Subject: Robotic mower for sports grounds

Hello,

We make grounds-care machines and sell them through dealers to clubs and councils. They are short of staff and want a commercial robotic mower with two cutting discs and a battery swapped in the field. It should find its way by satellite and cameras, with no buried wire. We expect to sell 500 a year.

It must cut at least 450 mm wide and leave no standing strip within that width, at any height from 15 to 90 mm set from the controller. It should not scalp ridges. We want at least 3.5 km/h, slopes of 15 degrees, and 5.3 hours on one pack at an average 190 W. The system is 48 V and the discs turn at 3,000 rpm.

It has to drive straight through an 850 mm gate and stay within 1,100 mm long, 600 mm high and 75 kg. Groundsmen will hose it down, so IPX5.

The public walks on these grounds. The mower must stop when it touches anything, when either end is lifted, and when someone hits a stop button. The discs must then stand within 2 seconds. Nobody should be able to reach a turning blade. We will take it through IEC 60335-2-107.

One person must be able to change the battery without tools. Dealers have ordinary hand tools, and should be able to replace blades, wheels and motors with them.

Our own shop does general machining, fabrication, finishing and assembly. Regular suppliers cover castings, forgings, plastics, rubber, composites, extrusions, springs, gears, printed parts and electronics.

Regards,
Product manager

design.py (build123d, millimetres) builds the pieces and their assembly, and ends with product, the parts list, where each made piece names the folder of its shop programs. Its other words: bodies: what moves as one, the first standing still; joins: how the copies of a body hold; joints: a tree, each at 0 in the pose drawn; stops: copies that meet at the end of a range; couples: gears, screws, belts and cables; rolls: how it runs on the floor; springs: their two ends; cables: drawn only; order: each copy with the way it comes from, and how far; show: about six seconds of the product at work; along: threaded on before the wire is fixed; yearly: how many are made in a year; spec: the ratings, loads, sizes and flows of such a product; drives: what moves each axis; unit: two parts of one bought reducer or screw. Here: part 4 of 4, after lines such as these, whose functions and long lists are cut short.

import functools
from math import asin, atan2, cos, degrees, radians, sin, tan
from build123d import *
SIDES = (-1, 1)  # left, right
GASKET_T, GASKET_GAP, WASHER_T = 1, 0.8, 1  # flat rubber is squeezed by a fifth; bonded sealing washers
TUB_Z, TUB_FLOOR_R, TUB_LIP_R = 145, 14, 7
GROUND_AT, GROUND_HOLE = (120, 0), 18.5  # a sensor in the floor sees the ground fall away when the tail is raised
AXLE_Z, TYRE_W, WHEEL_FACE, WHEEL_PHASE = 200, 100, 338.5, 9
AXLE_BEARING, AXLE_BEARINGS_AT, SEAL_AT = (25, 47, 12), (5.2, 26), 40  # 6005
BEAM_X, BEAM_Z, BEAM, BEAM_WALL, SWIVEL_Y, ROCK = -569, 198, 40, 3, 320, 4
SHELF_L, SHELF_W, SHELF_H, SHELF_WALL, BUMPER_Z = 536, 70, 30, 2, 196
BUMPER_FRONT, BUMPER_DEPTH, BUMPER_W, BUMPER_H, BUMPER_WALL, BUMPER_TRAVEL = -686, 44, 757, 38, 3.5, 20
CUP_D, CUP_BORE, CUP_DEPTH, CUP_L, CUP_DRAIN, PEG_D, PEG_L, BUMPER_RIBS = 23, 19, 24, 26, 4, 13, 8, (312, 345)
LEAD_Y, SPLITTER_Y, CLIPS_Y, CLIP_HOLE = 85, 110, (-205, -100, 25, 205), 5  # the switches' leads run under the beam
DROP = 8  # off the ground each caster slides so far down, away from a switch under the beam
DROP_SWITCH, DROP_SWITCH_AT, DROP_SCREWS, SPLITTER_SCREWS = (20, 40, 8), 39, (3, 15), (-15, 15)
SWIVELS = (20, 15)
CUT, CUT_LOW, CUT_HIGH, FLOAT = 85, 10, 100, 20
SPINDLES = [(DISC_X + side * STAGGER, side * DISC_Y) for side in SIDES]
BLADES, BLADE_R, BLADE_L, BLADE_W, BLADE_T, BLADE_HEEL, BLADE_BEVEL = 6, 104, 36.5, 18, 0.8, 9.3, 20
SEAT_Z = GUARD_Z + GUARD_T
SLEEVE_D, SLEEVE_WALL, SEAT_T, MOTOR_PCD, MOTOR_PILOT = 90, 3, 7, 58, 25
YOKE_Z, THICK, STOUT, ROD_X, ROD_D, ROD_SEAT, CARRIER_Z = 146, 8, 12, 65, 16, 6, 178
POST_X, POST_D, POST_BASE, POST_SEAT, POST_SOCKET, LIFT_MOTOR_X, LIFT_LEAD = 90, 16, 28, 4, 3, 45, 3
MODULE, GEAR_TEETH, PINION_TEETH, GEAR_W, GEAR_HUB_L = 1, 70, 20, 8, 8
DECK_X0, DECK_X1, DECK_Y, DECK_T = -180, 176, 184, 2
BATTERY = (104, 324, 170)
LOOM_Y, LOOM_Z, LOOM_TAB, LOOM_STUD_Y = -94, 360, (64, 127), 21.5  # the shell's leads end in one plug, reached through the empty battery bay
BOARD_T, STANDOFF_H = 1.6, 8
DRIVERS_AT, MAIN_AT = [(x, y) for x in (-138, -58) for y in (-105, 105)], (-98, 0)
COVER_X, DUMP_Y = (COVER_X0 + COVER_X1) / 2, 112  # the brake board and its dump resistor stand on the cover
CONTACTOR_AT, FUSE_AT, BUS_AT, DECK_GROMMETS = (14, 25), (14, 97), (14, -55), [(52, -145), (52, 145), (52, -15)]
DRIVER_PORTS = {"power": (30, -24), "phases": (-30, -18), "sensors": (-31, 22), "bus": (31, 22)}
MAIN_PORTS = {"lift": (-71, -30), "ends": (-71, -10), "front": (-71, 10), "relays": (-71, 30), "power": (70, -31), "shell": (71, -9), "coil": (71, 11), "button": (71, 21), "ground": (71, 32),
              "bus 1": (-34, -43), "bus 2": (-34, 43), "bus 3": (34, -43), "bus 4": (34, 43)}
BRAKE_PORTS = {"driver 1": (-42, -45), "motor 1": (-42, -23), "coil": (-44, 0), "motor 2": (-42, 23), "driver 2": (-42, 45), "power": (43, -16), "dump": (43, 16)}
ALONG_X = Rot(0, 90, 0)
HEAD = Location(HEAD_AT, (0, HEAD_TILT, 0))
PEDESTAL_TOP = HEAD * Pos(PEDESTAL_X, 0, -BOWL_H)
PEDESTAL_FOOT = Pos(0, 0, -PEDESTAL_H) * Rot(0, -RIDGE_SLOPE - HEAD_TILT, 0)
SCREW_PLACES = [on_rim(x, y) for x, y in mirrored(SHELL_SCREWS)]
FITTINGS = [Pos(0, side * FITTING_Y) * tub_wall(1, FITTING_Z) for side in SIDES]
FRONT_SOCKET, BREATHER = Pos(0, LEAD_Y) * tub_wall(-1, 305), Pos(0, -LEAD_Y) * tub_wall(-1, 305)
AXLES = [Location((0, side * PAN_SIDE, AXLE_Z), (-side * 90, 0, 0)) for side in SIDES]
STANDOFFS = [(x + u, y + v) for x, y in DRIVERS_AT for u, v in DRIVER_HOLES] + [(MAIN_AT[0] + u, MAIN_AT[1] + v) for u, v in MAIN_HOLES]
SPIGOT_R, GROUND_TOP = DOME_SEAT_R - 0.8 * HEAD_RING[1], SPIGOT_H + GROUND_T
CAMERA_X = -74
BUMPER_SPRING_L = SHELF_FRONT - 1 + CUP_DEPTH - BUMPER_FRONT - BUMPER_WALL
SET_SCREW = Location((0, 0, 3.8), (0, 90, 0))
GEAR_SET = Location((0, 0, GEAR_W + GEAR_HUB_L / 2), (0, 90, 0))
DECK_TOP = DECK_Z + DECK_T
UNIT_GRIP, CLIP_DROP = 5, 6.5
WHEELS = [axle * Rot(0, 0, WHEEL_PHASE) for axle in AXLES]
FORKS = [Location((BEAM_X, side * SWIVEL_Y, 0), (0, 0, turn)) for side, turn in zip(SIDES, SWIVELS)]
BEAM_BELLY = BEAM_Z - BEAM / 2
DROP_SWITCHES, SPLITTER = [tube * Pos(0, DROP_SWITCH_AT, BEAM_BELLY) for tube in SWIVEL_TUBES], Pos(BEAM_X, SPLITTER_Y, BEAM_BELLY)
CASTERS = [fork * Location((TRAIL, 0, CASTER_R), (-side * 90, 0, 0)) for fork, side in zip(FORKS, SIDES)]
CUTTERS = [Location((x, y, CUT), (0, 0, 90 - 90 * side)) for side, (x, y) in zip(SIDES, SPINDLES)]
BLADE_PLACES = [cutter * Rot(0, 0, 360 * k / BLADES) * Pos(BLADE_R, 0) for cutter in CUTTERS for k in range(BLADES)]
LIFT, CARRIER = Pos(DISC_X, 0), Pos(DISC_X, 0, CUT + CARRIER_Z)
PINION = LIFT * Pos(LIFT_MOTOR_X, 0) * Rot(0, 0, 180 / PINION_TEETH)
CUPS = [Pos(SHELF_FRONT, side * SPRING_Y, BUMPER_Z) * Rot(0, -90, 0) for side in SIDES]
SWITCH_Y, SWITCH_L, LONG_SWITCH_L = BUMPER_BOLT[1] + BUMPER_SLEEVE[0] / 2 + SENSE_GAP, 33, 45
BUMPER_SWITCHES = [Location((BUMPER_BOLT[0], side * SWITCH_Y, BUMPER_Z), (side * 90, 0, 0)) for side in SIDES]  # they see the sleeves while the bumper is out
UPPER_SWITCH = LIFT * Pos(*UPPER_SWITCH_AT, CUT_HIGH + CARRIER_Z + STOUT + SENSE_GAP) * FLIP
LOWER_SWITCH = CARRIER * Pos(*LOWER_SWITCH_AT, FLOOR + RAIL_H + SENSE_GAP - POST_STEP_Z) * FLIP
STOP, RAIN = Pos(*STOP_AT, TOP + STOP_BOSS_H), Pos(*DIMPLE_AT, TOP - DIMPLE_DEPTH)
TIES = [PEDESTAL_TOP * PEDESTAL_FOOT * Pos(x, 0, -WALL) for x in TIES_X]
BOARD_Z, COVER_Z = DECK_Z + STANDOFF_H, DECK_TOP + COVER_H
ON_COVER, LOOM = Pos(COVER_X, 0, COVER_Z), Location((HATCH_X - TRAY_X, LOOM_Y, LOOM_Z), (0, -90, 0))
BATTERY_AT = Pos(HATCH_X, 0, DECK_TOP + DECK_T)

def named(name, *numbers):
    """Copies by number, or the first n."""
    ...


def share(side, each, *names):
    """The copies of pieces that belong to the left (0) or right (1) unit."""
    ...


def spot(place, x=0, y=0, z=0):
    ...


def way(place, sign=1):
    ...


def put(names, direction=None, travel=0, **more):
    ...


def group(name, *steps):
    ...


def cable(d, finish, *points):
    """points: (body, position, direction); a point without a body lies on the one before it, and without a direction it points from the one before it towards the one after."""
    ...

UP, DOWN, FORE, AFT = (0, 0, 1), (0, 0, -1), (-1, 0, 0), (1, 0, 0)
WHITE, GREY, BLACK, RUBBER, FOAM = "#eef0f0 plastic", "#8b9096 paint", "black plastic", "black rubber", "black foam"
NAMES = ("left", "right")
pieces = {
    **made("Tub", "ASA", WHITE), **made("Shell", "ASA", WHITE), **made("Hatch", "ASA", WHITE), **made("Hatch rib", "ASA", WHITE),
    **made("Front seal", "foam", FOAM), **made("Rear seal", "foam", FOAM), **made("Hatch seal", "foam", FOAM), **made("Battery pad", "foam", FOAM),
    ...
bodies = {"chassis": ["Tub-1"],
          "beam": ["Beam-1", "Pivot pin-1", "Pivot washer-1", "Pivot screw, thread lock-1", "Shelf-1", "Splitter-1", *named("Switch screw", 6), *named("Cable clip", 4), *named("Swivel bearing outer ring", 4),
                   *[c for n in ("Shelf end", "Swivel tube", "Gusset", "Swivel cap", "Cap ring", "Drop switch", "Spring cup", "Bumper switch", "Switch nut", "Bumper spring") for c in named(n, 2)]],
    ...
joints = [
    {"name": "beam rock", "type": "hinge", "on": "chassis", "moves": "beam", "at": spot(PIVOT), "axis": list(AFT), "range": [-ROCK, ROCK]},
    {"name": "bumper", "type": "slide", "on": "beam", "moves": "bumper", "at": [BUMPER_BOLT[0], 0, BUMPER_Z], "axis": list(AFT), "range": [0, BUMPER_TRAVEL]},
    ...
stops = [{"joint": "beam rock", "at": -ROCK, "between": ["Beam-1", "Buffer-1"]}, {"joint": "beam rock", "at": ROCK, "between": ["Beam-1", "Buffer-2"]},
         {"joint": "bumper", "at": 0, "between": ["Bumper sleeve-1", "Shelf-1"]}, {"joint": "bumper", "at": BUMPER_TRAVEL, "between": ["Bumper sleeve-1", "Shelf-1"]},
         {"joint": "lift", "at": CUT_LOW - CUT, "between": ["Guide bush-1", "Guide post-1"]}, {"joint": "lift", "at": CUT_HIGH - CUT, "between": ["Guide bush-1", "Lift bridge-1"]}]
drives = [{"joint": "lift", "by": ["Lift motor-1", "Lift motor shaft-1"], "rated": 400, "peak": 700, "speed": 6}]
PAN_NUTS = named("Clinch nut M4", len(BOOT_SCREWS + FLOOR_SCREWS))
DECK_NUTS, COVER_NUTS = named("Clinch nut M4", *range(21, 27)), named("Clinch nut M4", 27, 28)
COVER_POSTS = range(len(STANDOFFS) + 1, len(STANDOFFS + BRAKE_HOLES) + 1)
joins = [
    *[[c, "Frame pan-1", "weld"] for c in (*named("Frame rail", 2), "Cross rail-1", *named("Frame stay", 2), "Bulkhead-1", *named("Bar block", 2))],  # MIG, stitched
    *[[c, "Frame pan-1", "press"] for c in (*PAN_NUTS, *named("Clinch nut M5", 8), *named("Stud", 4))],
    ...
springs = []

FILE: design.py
for k, side in enumerate(NAMES):
    one = lambda name: f"{name}-{k + 1}"
    bodies[f"{side} wheel"] = (share(k, 1, "Axle", "Axle spacer", "Circlip", "Gearmotor output", "Wheel hub", "Wheel", "Tyre", "Wheel clamp", "Axle screw, thread lock", "Wheel cap")
                               + share(k, 2, "Key", "Axle bearing inner ring") + share(k, 6, "Wheel screw"))
    bodies[f"{side} swivel"] = [one("Stem bush")] + share(k, 2, "Swivel bearing inner ring")
    bodies[f"{side} fork"] = (share(k, 1, "Fork", "Stem", "Stem circlip", "Stem washer", "Stem nut", "Caster sleeve", "Caster bolt", "Caster washer", "Caster bolt nut")
                              + share(k, 2, "Caster bearing inner ring", "Caster ring"))
    bodies[f"{side} caster"] = [one("Caster tyre")] + share(k, 2, "Caster hub", "Caster bearing outer ring") + share(k, 4, "Caster screw", "Caster nut")
    bodies[f"{side} cutter"] = share(k, 1, "Cutter yoke", "Cutter sleeve", "Motor seat", "Cutter motor", "Side guard") + share(k, 2, "Float rod", "Yoke screw, thread lock", "Rod cap", "Rod screw, thread lock") + share(k, 4, "Cutter motor screw, thread lock")
    bodies[f"{side} disc"] = share(k, 1, "Cutting disc", "Cutter motor shaft", "Disc hub", "Hub set screw, thread lock", "Spindle screw, thread lock") + share(k, 3, "Disc screw, thread lock") + share(k, BLADES, "Blade screw", "Blade nut")
    joints += [
        {"name": f"{side} wheel", "type": "hinge", "on": "chassis", "moves": f"{side} wheel", "at": spot(AXLES[k], z=AXLE_BEARINGS_AT[1]), "axis": [0, -1, 0]},
        {"name": f"{side} swivel", "type": "hinge", "on": "beam", "moves": f"{side} swivel", "at": spot(FORKS[k], z=BEAM_Z), "axis": list(UP)},
        {"name": f"{side} drop", "type": "slide", "on": f"{side} swivel", "moves": f"{side} fork", "at": spot(FORKS[k], z=BEAM_Z), "axis": list(UP), "range": [-DROP, 0]},
        {"name": f"{side} caster", "type": "hinge", "on": f"{side} fork", "moves": f"{side} caster", "at": spot(CASTERS[k]), "axis": way(CASTERS[k], -SIDES[k])},
        # At cuts over 85 the boot folds flat before the float ends, and 8 of it are left at the highest cut
        {"name": f"{side} float", "type": "slide", "on": "carrier", "moves": f"{side} cutter", "at": spot(CUTTERS[k], z=CARRIER_Z), "axis": list(UP), "range": [0, FLOAT]},
        {"name": f"{side} disc", "type": "hinge", "on": f"{side} cutter", "moves": f"{side} disc", "at": spot(CUTTERS[k], z=SEAT_Z), "axis": list(UP)},
    ]
    for n in range(k * BLADES, (k + 1) * BLADES):
        bodies[f"blade {n + 1}"] = [f"Blade-{n + 1}"]
        joints.append({"name": f"blade {n + 1}", "type": "hinge", "on": f"{side} disc", "moves": f"blade {n + 1}", "at": spot(BLADE_PLACES[n]), "axis": list(UP)})
    stops += [{"joint": f"{side} float", "at": 0, "between": [f"Rod cap-{2 * k + 1}", f"Linear bearing-{2 * k + 1}"]}, {"joint": f"{side} float", "at": FLOAT, "between": [one("Cutter yoke"), "Lift carrier-1"]},
              {"joint": f"{side} drop", "at": 0, "between": [one("Stem"), one("Stem bush")]}, {"joint": f"{side} drop", "at": -DROP, "between": [one("Stem circlip"), one("Stem bush")]}]
    drives += [{"joint": f"{side} wheel", "by": [one("Wheel gearmotor"), one("Gearmotor output")], "rated": 38, "peak": 75, "speed": 320, "brake": True},
               {"joint": f"{side} disc", "by": [one("Cutter motor"), one("Cutter motor shaft")], "rated": 0.5, "peak": 1.2, "speed": 18000}]
    joins += [
        [one("Frame rail"), "Cross rail-1", "weld"], [one("Frame stay"), one("Frame rail"), "weld"], [one("Frame stay"), "Bulkhead-1", "weld"], [one("Bar plug"), "Rear bar-1", "weld"], [one("Pivot bush"), "Pivot boss-1", "press"],
        *[[c, one("Axle housing"), "press"] for c in share(k, 2, "Axle bearing outer ring") + [one("Shaft seal")]], *[[c, one("Axle"), "press"] for c in share(k, 2, "Axle bearing inner ring")],
        [one("Tyre"), one("Wheel"), "glue"], [one("Wheel cap"), one("Wheel"), "snap"],
        [one("Shelf end"), "Shelf-1", "weld"], [one("Swivel tube"), "Beam-1", "weld"], [one("Gusset"), "Beam-1", "weld"], [one("Gusset"), one("Swivel tube"), "weld"],
        *[[c, one("Swivel tube"), "press"] for c in share(k, 2, "Swivel bearing outer ring") + [one("Swivel cap")]], *[[c, one("Stem bush"), "press"] for c in share(k, 2, "Swivel bearing inner ring")],
        *[[ring, hub, "press"] for ring, hub in zip(share(k, 2, "Caster bearing outer ring"), share(k, 2, "Caster hub"))],
        [one("Spring cup"), "Shelf-1", "press"], [one("Hatch rib"), "Hatch-1", "glue"], [one("Battery pad"), "Hatch-1", "glue"],
        [one("Cutter sleeve"), one("Motor seat"), "weld"], [one("Cutter sleeve"), one("Cutter yoke"), "weld"],  # TIG
    ]
    springs += [{"copy": one("Bumper spring"), "from": ["beam", spot(CUPS[k], z=1 - CUP_DEPTH)], "to": ["bumper", spot(CUPS[k], z=1 - CUP_DEPTH + BUMPER_SPRING_L)]},
                {"copy": one("Cutter boot"), "from": ["chassis", spot(CUTTERS[k], z=TUB_Z - CUT)], "to": [f"{side} cutter", spot(CUTTERS[k], z=SEAT_Z)]}]  # the bellows stretches from end to end, and carries nothing

order = [
    put("Tub-1"),
    *[put(named("Rivet nut", *numbers), way(SCREW_PLACES[numbers[0] - 1]), 20) for numbers in (range(1, 13), range(13, 21))],
    put(named("Bar grommet", 2), AFT, 15), put([*named("Bar grommet", 3, 4, 5, 6), "Pivot grommet-1"], FORE, 15), *[put(f"Axle grommet-{k + 1}", way(AXLES[k]), 15) for k in (0, 1)],
    group("frame", put("Frame pan-1"), put(PAN_NUTS, UP, 10), put(named("Clinch nut M5", 8), DOWN, 10), put(named("Stud", 4), DOWN, 30),
          put("Cross rail-1", UP, 110), put(named("Frame rail", 2), UP, 120), put(named("Frame stay", 2), UP, 90), put("Bulkhead-1", UP, 120), put("Bar block-1", (0, -1, 0), 30), put("Bar block-2", (0, 1, 0), 30)),
    put("@frame", UP, 300), put(named("Floor washer", 17, 18, 19, 20), DOWN, 10), put(named("Floor screw", 17, 18, 19, 20), DOWN, 20),
    put("Ground sensor seal-1", DOWN, 10), put("Ground sensor-1", DOWN, 45), put("Ground sensor nut-1", UP, 35),
    group("rear bar", put("Rear bar-1"), put(named("Bar plug", 2), FORE, 30)), put("@rear bar", AFT, 60), put(named("Bar screw, thread lock", 2), UP, 25),
    put(["Power button-1", "Charging socket-1"], way(FITTINGS[0]), 30), put(named("Panel nut", 2), way(FITTINGS[0], -1), 25),

    put(["Front socket-1", "Breather-1"], way(BREATHER), 15), put(named("Gland nut", 2), way(BREATHER, -1), 14),
    group("nose bracket", put("Nose plate-1"), put("Pivot boss-1", FORE, 75), put("Hood-1", FORE, 20), put("Hood floor-1", UP, 60),
          put("Pivot bush-1", FORE, 25), put("Pivot bush-2", AFT, 25), put(named("Buffer", 2), DOWN, 12),
          put(named("Nose washer", 4), FORE, 10), put(named("Nose bolt", 4), FORE, 45), put(named("Nose spacer", 4), AFT, 40)),
    put("@nose bracket", FORE, 110), put(named("Nose nut", 4), AFT, 16),
    group("front axle", put("Beam-1"), put("Pivot pin-1", AFT, 50), put("Swivel tube-1", (0, -1, 0), 30), put("Swivel tube-2", (0, 1, 0), 30), put(named("Gusset", 2), UP, 40),
          put("Shelf-1", FORE, 20), put("Shelf end-1", (0, -1, 0), 10), put("Shelf end-2", (0, 1, 0), 10),
          *[step for k in (0, 1) for step in (
              group(f"swivel {k + 1}", put(f"Stem bush-{k + 1}"), put([f"Swivel bearing {ring} ring-{2 * k + 1}" for ring in ("outer", "inner")], UP, 55)),
              put(f"@swivel {k + 1}", DOWN, 65), put([f"Swivel bearing {ring} ring-{2 * k + 2}" for ring in ("outer", "inner")], UP, 40))],
          put([*named("Drop switch", 2), "Splitter-1", *named("Cable clip", 4)], DOWN, 15), put(named("Switch screw", 6), DOWN, 20),
          *[step for k in (0, 1) for out, back in [(way(CASTERS[k]), way(CASTERS[k], -1))] for step in (
              group(f"caster wheel {k + 1}", put(f"Caster tyre-{k + 1}"), put(f"Caster hub-{2 * k + 1}", out, 45), put(f"Caster hub-{2 * k + 2}", back, 45),
                    put(named("Caster nut", 4 * k + 1, 4 * k + 2), back, 40), put(named("Caster nut", 4 * k + 3, 4 * k + 4), out, 40),
                    put(named("Caster screw", 4 * k + 1, 4 * k + 2), out, 55), put(named("Caster screw", 4 * k + 3, 4 * k + 4), back, 55),
                    put([f"Caster bearing {ring} ring-{2 * k + 1}" for ring in ("outer", "inner")], out, 15), put(f"Caster sleeve-{k + 1}", back, 75),
                    put([f"Caster bearing {ring} ring-{2 * k + 2}" for ring in ("outer", "inner")], back, 15), put(f"Caster ring-{2 * k + 1}", out, 10), put(f"Caster ring-{2 * k + 2}", back, 10)),
              group(f"caster {k + 1}", put(f"Fork-{k + 1}"), put(f"Stem-{k + 1}", UP, 30), put(f"Stem washer-{k + 1}", DOWN, 25), put(f"Stem nut-{k + 1}", DOWN, 25), put(f"@caster wheel {k + 1}", DOWN, 110),
                    put(f"Caster washer-{k + 1}", out, 10), put(f"Caster bolt-{k + 1}", out, 115), put(f"Caster bolt nut-{k + 1}", back, 20)),
              put(f"@caster {k + 1}", DOWN, 80))],
          put(named("Stem circlip", 2), UP, 20),
          *[step for n in (1, 2) for step in (group(f"swivel cap {n}", put(f"Swivel cap-{n}"), put(f"Cap ring-{n}", DOWN, 8)), put(f"@swivel cap {n}", UP, 15))],
          put(named("Spring cup", 2), FORE, 30), put(named("Bumper spring", 2), FORE, 50), put(named("Bumper sleeve", 2), UP, 40),
          *[step for k in (0, 1) for out in [way(BUMPER_SWITCHES[k], -1)] for step in (put(f"Bumper switch-{k + 1}", out, 20), put(f"Switch nut-{k + 1}", out, 20))], put("Bumper-1", FORE, 50),
          put(named("Bumper washer", 2), UP, 10), put(named("Bumper bolt", 2), UP, 55), put(named("Bumper nut", 2), DOWN, 15)),
    put("@front axle", FORE, 130), put("Pivot washer-1", AFT, 10), put("Pivot screw, thread lock-1", AFT, 25), put("Front plug-1", way(FRONT_SOCKET), 12),
    *[step for k in (0, 1) for out, back in [(way(AXLES[k]), way(AXLES[k], -1))] for step in (
        group(f"gearmotor {k + 1}", put([f"Wheel gearmotor-{k + 1}", f"Gearmotor output-{k + 1}"])),
        put(f"@gearmotor {k + 1}", path=[[0, -SIDES[k] * 6, 0], [0, 0, 260]]),
        group(f"axle {k + 1}", put(f"Axle-{k + 1}"), put([f"Axle bearing {ring} ring-{2 * k + 2}" for ring in ("outer", "inner")], back, 75), put(f"Axle spacer-{k + 1}", back, 60)),
        group(f"axle unit {k + 1}", put(f"Axle housing-{k + 1}"), put(f"@axle {k + 1}", out, 85), put([f"Axle bearing {ring} ring-{2 * k + 1}" for ring in ("outer", "inner")], back, 50),
              put(f"Circlip-{k + 1}", back, 40), put(f"Shaft seal-{k + 1}", out, 100), put(share(k, 2, "Key"), way(WHEELS[k] * ALONG_X), 10)),
        put(f"@axle unit {k + 1}", out, 90), put(share(k, 4, "Sealing washer"), out, 15), put(share(k, 4, "Housing screw"), out, 60), put(f"Wheel hub-{k + 1}", out, 45))],
    group("lift foot", put("Lift foot-1"), put(["Lift bearing outer ring-1", "Lift bearing inner ring-1"], UP, 12), put("Lead screw-1", UP, 15), put(named("Guide post", 2), UP, 10), put(named("Post screw", 2), DOWN, 30)),
    put("@lift foot", UP, 290), put(named("Stud nut", 4), UP, 20),
    group("carrier", put("Lift carrier-1"), put(named("Guide bush", 2), UP, 16), put("Lead nut-1", DOWN, 25), put(named("Lead nut screw", 4), UP, 25), put("Lower end switch-1", UP, 25), put("Switch nut-4", UP, 20),
          *[step for k in (0, 1) for step in (
              group(f"cutter {k + 1}", put(f"Cutter sleeve-{k + 1}"), put(f"Motor seat-{k + 1}", DOWN, 10), put(f"Cutter yoke-{k + 1}", UP, 15),
                    put([f"Cutter motor-{k + 1}", f"Cutter motor shaft-{k + 1}"], UP, 155), put(share(k, 2, "Float rod"), UP, 15), put(share(k, 2, "Yoke screw, thread lock"), DOWN, 30)),
              put(f"@cutter {k + 1}", DOWN, 90))],
          put(named("Linear bearing", 4), UP, 75), put(named("Linear bearing screw", 16), UP, 16), put(named("Rod cap", 4), UP, 10), put(named("Rod screw, thread lock", 4), UP, 20)),
    put("@carrier", UP, 340),
    put(named("Cutter boot", 2), DOWN, 50), put(named("Boot ring", 2), DOWN, 50), put(named("Floor washer", 16), DOWN, 10), put(named("Floor screw", 16), DOWN, 20),
    put(named("Side guard", 2), DOWN, 30), put(named("Cutter motor screw, thread lock", 8), DOWN, 20),
    group("lift bridge", put("Lift bridge-1"), put(["Lift bearing outer ring-2", "Lift bearing inner ring-2"], DOWN, 12), put("Upper end switch-1", UP, 50), put("Switch nut-3", UP, 10),
          put(["Lift motor-1", "Lift motor shaft-1"], DOWN, 35), put(named("Lift motor screw", 4), UP, 16), put("Lift pinion-1", UP, 20), put("Gear set screw-2", way(PINION * GEAR_SET), 10)),
    put("@lift bridge", UP, 190), put(named("Bridge screw", 2), UP, 25), put("Lift gear-1", UP, 20), put("Gear set screw-1", AFT, 10),
    *[step for k in (0, 1) for step in (
        put(f"Disc hub-{k + 1}", DOWN, 25), put(f"Hub set screw, thread lock-{k + 1}", way(CUTTERS[k] * SET_SCREW), 20),
        group(f"disc {k + 1}", put(f"Cutting disc-{k + 1}"), put(share(k, BLADES, "Blade"), DOWN, 8), put(share(k, BLADES, "Blade screw"), DOWN, 15), put(share(k, BLADES, "Blade nut"), UP, 12)),
        put(f"@disc {k + 1}", DOWN, 30), put(share(k, 3, "Disc screw, thread lock") + [f"Spindle screw, thread lock-{k + 1}"], DOWN, 16))],
    group("deck", put("Deck-1"), put(named("Standoff", len(STANDOFFS)), DOWN, 12), put(DECK_NUTS, DOWN, 8), put(named("Deck grommet", 3), UP, 10),
          put([*named("Motor driver board", 4), "Main board-1"], UP, 10), put(named("Board screw", len(STANDOFFS)), UP, 10),
          put(["Contactor-1", "Fuse holder-1", "Bus block-1"], UP, 10), put(named("Unit screw", 6), UP, 12)),
    group("tray", put("Battery tray-1"), put(named("Stud", 5, 6), AFT, 30), put("Loom socket-1", FORE, 30), put(named("Stud nut", 5, 6), FORE, 15)),
    group("cover", put("Board cover-1"), put(COVER_NUTS + named("Standoff", *COVER_POSTS), DOWN, 12), put(["Brake board-1", "Dump resistor-1"], UP, 10), put(named("Board screw", *COVER_POSTS) + named("Unit screw", 7, 8), UP, 12)),
    put("@deck", path=[[-12, 0, 0], [0, 0, 200]]), put("@tray", UP, 200), put("@cover", UP, 200), put(named("Deck screw", 8), UP, 16),
    put("Front seal-1", UP, 10), put("Rear seal-1", UP, 10),
    group("antenna", put("Ground plane-1"), put("Satellite antenna-1", way(HEAD), 10), put(named("Sensor screw", 2), way(HEAD, -1), 10)),
    group("head", put("Head base-1"), put(["Stereo window-1", "Colour window-1"], way(HEAD * ALONG_X, -1), 15), put(["Pedestal gasket-1", "Thermal pad-1"], way(HEAD, -1), 10),
          put("Head pedestal-1", way(HEAD, -1), 10), put(named("Head screw", 4), way(HEAD), 14), put(named("Head washer", 7), way(HEAD, -1), 40),
          put("Camera module-1", way(HEAD), 40), put(named("Camera screw", 3), way(HEAD, -1), 12), put("Head heat sink-1", way(HEAD, -1), 10), put("Vision computer-1", way(HEAD), 40),
          put(named("Computer screw", 2), way(HEAD), 16), put("Head ring-1", way(HEAD), 10), put("@antenna", way(HEAD), 10), put("Head dome-1", way(HEAD), 30), put(named("Dome screw", 4), way(HEAD, -1), 50)),
    group("shell", put("Shell-1"), put(named("Hatch nut", 4), UP, 20), put(["Hatch seal-1", "Pedestal gasket-3"], UP, 10), put("Head foot-1", UP, 10), put("Pedestal gasket-2", UP, 10),
          put("@head", UP, 20), put(named("Pedestal screw", 4), way(PEDESTAL_TOP * PEDESTAL_FOOT, -1), 18), put(named("Tie mount", 2), way(TIES[0], -1), 15),
          put(["Emergency stop button-1", "Rain sensor-1"], UP, 50), put(["Panel nut-3", "Gland nut-3"], DOWN, 45)),
    put("@shell", UP, 250), *[put(named("Shell screw", *numbers), way(SCREW_PLACES[numbers[0] - 1]), 20) for numbers in (range(1, 13), range(13, 21))],
    *[step for k in (0, 1) for out in [way(AXLES[k])] for step in (
        group(f"wheel {k + 1}", put(f"Wheel-{k + 1}"), put(f"Tyre-{k + 1}", out, 105)), put(f"@wheel {k + 1}", out, 110), put(f"Wheel clamp-{k + 1}", out, 45),
        put(share(k, 6, "Wheel screw") + [f"Axle screw, thread lock-{k + 1}"], out, 60), put(f"Wheel cap-{k + 1}", out, 15))],
    put("Loom plug-1", path=[[0, 0, 12], [45, 0, 0], [0, 0, 110]]), put("Battery-1", UP, 210), put("Battery plug-1", UP, 50),
    group("hatch", put("Hatch-1"), put(named("Hatch rib", 2) + named("Battery pad", 2), DOWN, 20)), put("@hatch", UP, 50), put(named("Hatch latch", 4), UP, 20),
]

# Rails:
#   48 V, 40 A: battery (own protection) - plug - 40 A fuse - contactor - bus block. All minus leads meet at the bus block.
#   Its branches, 2 x 1.5 each: 15 A to each wheel driver, 10 A to each cutter driver, 7.5 A to the brake board, whose chopper holds the bus under 58 V with the dump resistor.
#   54.6 V, 8 A: charging socket - 10 A fuse - battery.
#   48 V, 1.5 A: 3 A fuse - main board (2 A fuse, then out through the power button), whose converters give 12 V 3.5 A (head, sensors behind a resettable fuse) and 3.3 V 0.3 A (controller, inertial sensor, CAN).
#   12 V run rail, 2.5 A: out through one contact of the stop button, to the contactor's coil, the optocoupler that holds the brake board's 48 V relays in, the lift bridge, and the run line of each driver.
#   Each driver board makes its own 12 V 0.3 A (gate drivers, Hall sensors) and 3.3 V. Their converters bear 100 V, more than their clamp diodes let through; the main board's (60 V) lies on the battery's side of the contactor.
# Loads:
#   wheel motors, 12 A peak: rear driver boards, phase cable 3 x 1.5; their Hall sensors, encoder and 48 V brake (0.5 A fuse; released only while the run line is high) by the sensor cable beside it.
#   cutter motors, 8 A peak: front driver boards, through the brake board's relays, phase cable 3 x 1; Hall sensors by the sensor cable; both hang in loops for lift and float.
#     A relay at rest parts the motor from its driver and closes it over 1.5 ohm: a disc stands in 1.4 s, with no supply and no software.
#   lift motor, held to 2.1 A, and its encoder: bridge on the main board.
#   bumper and drop switches (splitter - front plug), ground sensor, end switches: inputs of the main board. Each conducts while all is well, so a broken lead stops the mower.
#   stop button (loom plug): one contact opens the run rail, which cuts all five drives, brakes the discs and lets the wheel brakes fall in; the controller reads the other.
#     The controller drops contactor and relays too when a caster drops, the ground falls away or the mower tilts.
#   head (12 V, CAN) and rain sensor: loom plug; cameras and antenna plug into the vision computer.
# A cable of several cores is drawn as one, and ends where its plug meets the board; the plugs on the boards are left off
PORT_Z, ARCH_Z = BOARD_Z + BOARD_T, COVER_Z - 12
LEFT, RIGHT = (0, -1, 0), (0, 1, 0)
RED = "#b3261e plastic"


def port(board, offset, sign=1):
    """A plug on a board, which the cable leaves (1) or enters (-1)."""
    return "chassis", (board[0] + offset[0], board[1] + offset[1], PORT_Z), (0, 0, sign)


def main(name, shift=0, sign=-1):
    return port((MAIN_AT[0], MAIN_AT[1] + shift), MAIN_PORTS[name], sign)


def terminal(unit, height, x, y, sign):
    return "chassis", (unit[0] + x, unit[1] + y, DECK_TOP + height), (0, 0, sign)


def brake(name, sign=-1):
    return "chassis", spot(ON_COVER, *BRAKE_PORTS[name], STANDOFF_H - DECK_T + BOARD_T), (0, 0, sign)


def arch(d, finish, start, end, z=ARCH_Z):
    """A short lead that rises from one terminal, runs level and drops onto another."""
    (x0, y0, _), (x1, y1, _) = start[1], end[1]
    run = Vector(x1 - x0, y1 - y0)
    heading, turn = run.normalized(), min(run.length / 2, z - min(start[1][2], end[1][2]))
    marks = [turn] if run.length < 2 * turn + 12 else [turn, run.length - turn]
    return cable(d, finish, start, *[("chassis", (x0 + heading.X * s, y0 + heading.Y * s, z), [round(c, 3) for c in heading]) for s in marks], end)


PLUG, LOOM_END = spot(BATTERY_AT, -37, 60, BATTERY[2] + 7), lambda y: ("chassis", spot(LOOM, 30, y, 20), AFT)
cables = [
    cable(6, RED, ("chassis", (PLUG[0], PLUG[1] + 8, PLUG[2]), FORE), ("chassis", (56, 74, 399), DOWN), (24, 102, 325), terminal(FUSE_AT, 26, 4, 10, -1)),
    cable(6, RUBBER, ("chassis", (PLUG[0], PLUG[1] - 8, PLUG[2]), FORE), ("chassis", (56, 46, 399), DOWN), (34, -40, 335), terminal(BUS_AT, 24, 12, -10, -1)),
    arch(6, RED, terminal(FUSE_AT, 26, 4, -10, 1), terminal(CONTACTOR_AT, 48, 4, 10, -1), 322),
    arch(6, RED, terminal(CONTACTOR_AT, 48, 4, -10, 1), terminal(BUS_AT, 24, 12, 10, -1), 322),
    *[arch(6.5, RUBBER, terminal(BUS_AT, 24, -17, y, 1), port(board, DRIVER_PORTS["power"], -1), z) for board, y, z in zip(DRIVERS_AT, (-4.5, 4.5, -13, 13), (294, 294, 297, 297))],
    arch(6.5, RUBBER, terminal(BUS_AT, 24, -6, 0, 1), brake("power"), 345), arch(5, RUBBER, brake("dump", 1), ("chassis", spot(ON_COVER, 26, DUMP_Y, 24), DOWN), 350),
    cable(3, "grey plastic", main("relays", sign=1), ("chassis", (-169, 30, 320), UP), ("chassis", (-155, 15, 340), (0.67, -0.74, 0)), brake("coil")),
    arch(3, RED, terminal(FUSE_AT, 26, -12, -8, 1), main("power", 2), 312), arch(3, RUBBER, terminal(BUS_AT, 24, 0, -10, 1), main("power", -2), 286),
    *[arch(3, "grey plastic", main(f"bus {k + 1}", sign=1), port(board, DRIVER_PORTS["bus"], -1), 282) for k, board in enumerate(DRIVERS_AT)],
    cable(3, "grey plastic", main("coil", sign=1), ("chassis", (-18, 8, 280), (0.6, 0.3, 0.74)), ("chassis", (CONTACTOR_AT[0] - 20, 14, 286), AFT)),
    cable(4, RUBBER, ("chassis", spot(FITTINGS[0], 0, -11, -14), LEFT), ("chassis", (172, -190, 352), FORE), ("chassis", (70, -180, 345), FORE), (5, -130, 355), (-22, 8, 325), main("button")),
    cable(4, RED, ("chassis", spot(FITTINGS[1], 0, 11, -14), RIGHT), ("chassis", (172, 192, 352), FORE), ("chassis", (70, 182, 345), FORE), (12, 125, 322), terminal(FUSE_AT, 26, -10, 10, -1)),
    cable(4, RUBBER, ("chassis", spot(FITTINGS[1], 0, 11, -19), RIGHT), ("chassis", (168, 190, 344), FORE), ("chassis", (70, 180, 337), FORE), (46, 120, 345), (20, -15, 340), terminal(BUS_AT, 24, 0, 10, -1)),
    cable(7, RUBBER, ("chassis", spot(LOOM, -15, 0, 10), DOWN), ("chassis", (30, -86, 318), (-0.85, 0.52, 0)), ("chassis", (-16, -32, 312), (-0.45, 0.85, -0.25)), main("shell")),
    cable(4, "#d9b412 plastic", ("chassis", spot(STOP, z=-44), DOWN), (-72, 130, 372), (-20, -20, 372), ("chassis", (14, LOOM_Y + 7, 390), AFT), LOOM_END(7)),
    cable(3, "grey plastic", ("chassis", spot(RAIN, z=-14), DOWN), (-62, -150, 380), ("chassis", (14, LOOM_Y - 7, 390), AFT), LOOM_END(-7)),
    cable(5, RUBBER, ("chassis", spot(HEAD, 17, 0, -13), way(HEAD * ALONG_X)), ("chassis", spot(HEAD, 38, 0, -31), way(HEAD, -1)), ("chassis", spot(PEDESTAL_TOP * PEDESTAL_FOOT, 6, 0, -4), way(HEAD, -1)),
          ("chassis", (-345, 0, 380), AFT), *[("chassis", spot(tie, z=-CLIP_DROP), way(tie * ALONG_X)) for tie in TIES], (-60, -60, 382), ("chassis", (10, LOOM_Y, 390), AFT), LOOM_END(0)),
    cable(1.5, RUBBER, ("chassis", spot(HEAD, CAMERA_X + 4, 42, -12), way(HEAD * ALONG_X)), ("chassis", spot(HEAD, CAMERA_X + 22, 26, -12), LEFT)),
    cable(2, RUBBER, ("chassis", spot(HEAD, 40, 0, GROUND_TOP + 6), way(HEAD * ALONG_X)), ("chassis", spot(HEAD, 50, 1, GROUND_TOP - 3), way(HEAD, -1)), ("chassis", spot(HEAD, 38, 12, -12), way(HEAD * ALONG_X, -1)), ("chassis", spot(HEAD, 17, 16, -12), way(HEAD * ALONG_X, -1))),
    cable(4, RUBBER, ("chassis", spot(LIFT, LIFT_MOTOR_X, -18.5, 308), LEFT), ("chassis", (-252, -42, 308), AFT), ("chassis", (-200, -32, 300), AFT), main("lift")),
    cable(3, "grey plastic", ("chassis", spot(UPPER_SWITCH, z=-LONG_SWITCH_L), UP), ("chassis", (-348, -12, 360), AFT), ("chassis", (-215, -14, 355), AFT), main("ends", -3)),
    cable(3, "grey plastic", ("carrier", spot(LOWER_SWITCH, z=-SWITCH_L), UP), ("carrier", spot(LOWER_SWITCH, z=-SWITCH_L - 15), UP), ("chassis", (-290, -46, 350), AFT), ("chassis", (-205, -28, 335), AFT), main("ends", 3)),
    cable(3, "grey plastic", ("chassis", (*GROUND_AT, TUB_Z - GASKET_GAP + 36), UP), ("chassis", (88, -7, 208), FORE), ("chassis", (*DECK_GROMMETS[2], 238), UP), ("chassis", (*DECK_GROMMETS[2], 256), UP),
          ("chassis", (25, -15, 284), FORE), ("chassis", (-18, 4, 294), (-0.4, 0.9, 0)), main("ground")),
    cable(5, RUBBER, ("beam", spot(SPLITTER, 11, 0, -6), AFT), ("beam", (-541, SPLITTER_Y, 190), UP), ("chassis", (-552, SPLITTER_Y, 245), (-0.4, 0, 0.9)), ("chassis", (-588, 98, 285), UP), ("chassis", spot(FRONT_SOCKET, z=44), way(FRONT_SOCKET, -1))),
    cable(5, RUBBER, ("chassis", spot(FRONT_SOCKET, z=-12), way(FRONT_SOCKET, -1)), ("chassis", (-430, 66, 325), AFT), ("chassis", (-250, 56, 325), AFT), (-185, 16, 305), main("front")),
]
for k, side in enumerate(SIDES):
    toward, low = (0, -side, 0), BEAM_BELLY - CLIP_DROP
    under_beam = lambda x: [*[("beam", (BEAM_X + x, y, low), toward) for y in CLIPS_Y if (y - SPLITTER_Y) * side > 0], ("beam", spot(SPLITTER, 3 * x, side * 25, -CLIP_DROP), toward)]
    cables += [cable(3, RUBBER, ("beam", spot(BUMPER_SWITCHES[k], z=-SWITCH_L), (0, side, 0)), ("beam", (-638, side * 301, BUMPER_Z), AFT), (-611, side * 291, 189), (-597, side * 266, 175), *under_beam(-1.7)),
               cable(3, RUBBER, ("beam", spot(DROP_SWITCHES[k], 0, DROP_SWITCH[1] / 2, -4), toward), *under_beam(1.7))]
    for d, name, lane in ((6, "phases", -2.5), (4, "sensors", 3.3)):
        x, y = DECK_GROMMETS[k]
        end = port(DRIVERS_AT[2 + k], DRIVER_PORTS[name], -1)
        cables.append(cable(d, RUBBER, ("chassis", (34, side * (48 + 3 * lane), AXLE_Z - 8), AFT), ("chassis", (66, side * (85 + lane), AXLE_Z - 8 + 2 * lane), (0, side, 0)), ("chassis", (x, y + lane, 228), UP), ("chassis", (x, y + lane, 258), UP),
                            ("chassis", (x - 28, y + lane, 287), FORE), ("chassis", (end[1][0] + 30, end[1][1], 287), FORE), end))
        start, on = port(DRIVERS_AT[k], DRIVER_PORTS[name]), f"{NAMES[k]} cutter"
        rise = [start, ("chassis", (start[1][0], start[1][1], 320), UP)]
        if name == "phases":
            plug = brake(f"driver {k + 1}")
            heading = (Vector(plug[1][:2]) - Vector(start[1][:2])).normalized()
            cables.append(cable(d, RUBBER, *rise, ("chassis", (*((a + b) / 2 for a, b in zip(start[1][:2], plug[1])), 348), [round(c, 3) for c in heading]), plug))
            rise = [brake(f"motor {k + 1}", 1)]
        over = SPINDLES[k][0], SPINDLES[k][1] + 3 * lane
        cables.append(cable(d, RUBBER, *rise, ("chassis", (-215, side * 72 + 3 * lane, 385), FORE), ("chassis", (over[0] + 45, side * 82 + 3 * lane, 385), (-0.85, side * 0.5, -0.15)),
                            (on, (*over, CUT + YOKE_Z + 60), DOWN), (on, (*over, CUT + SEAT_Z + SEAT_T + 66), DOWN)))

product = {
    "name": "Commercial robotic lawn mower",
    "yearly": 500,
    "pieces": pieces, "bodies": bodies, "joins": joins, "joints": joints, "stops": stops, "springs": springs, "drives": drives,
    "couples": [{"follows": "lift screw", "drive": "lift", "ratio": -360 / LIFT_LEAD, "between": ["Lead screw-1", "Lead nut-1"], "unit": True},
                {"follows": "lift rotor", "drive": "lift screw", "ratio": -GEAR_TEETH / PINION_TEETH, "between": ["Lift pinion-1", "Lift gear-1"]}],
    "rolls": {"along": list(FORE), "wheels": [["left wheel", "Tyre-1"], ["right wheel", "Tyre-2"], ["left caster", "Caster tyre-1"], ["right caster", "Caster tyre-2"]]},
    "cables": cables, "order": order,
    "show": [{"move": {"lift": -55, "left swivel": -SWIVELS[0], "right swivel": -SWIVELS[1]}, "seconds": 1.5},
             {"move": {"roll": 600, "left disc": 1440, "right disc": -1440}, "seconds": 2.5, "steady": True},
             {"move": {"roll": 800, "left disc": 2160, "right disc": -2160, "left float": FLOAT, "right float": FLOAT / 2, "bumper": BUMPER_TRAVEL}, "seconds": 1},
             {"move": {"roll": 650, "lift": 0, "left float": 0, "right float": 0, "bumper": 0, "left swivel": 120, "right swivel": 120}, "seconds": 1.5}],
    "spec": {"size": [967.6, 757, 513], "grams": 67000, "volts": 48, "watts": 190, "run_hours": 5.3, "ip": "X5", "use": "outdoor, wet", "rpm": 3000},
}
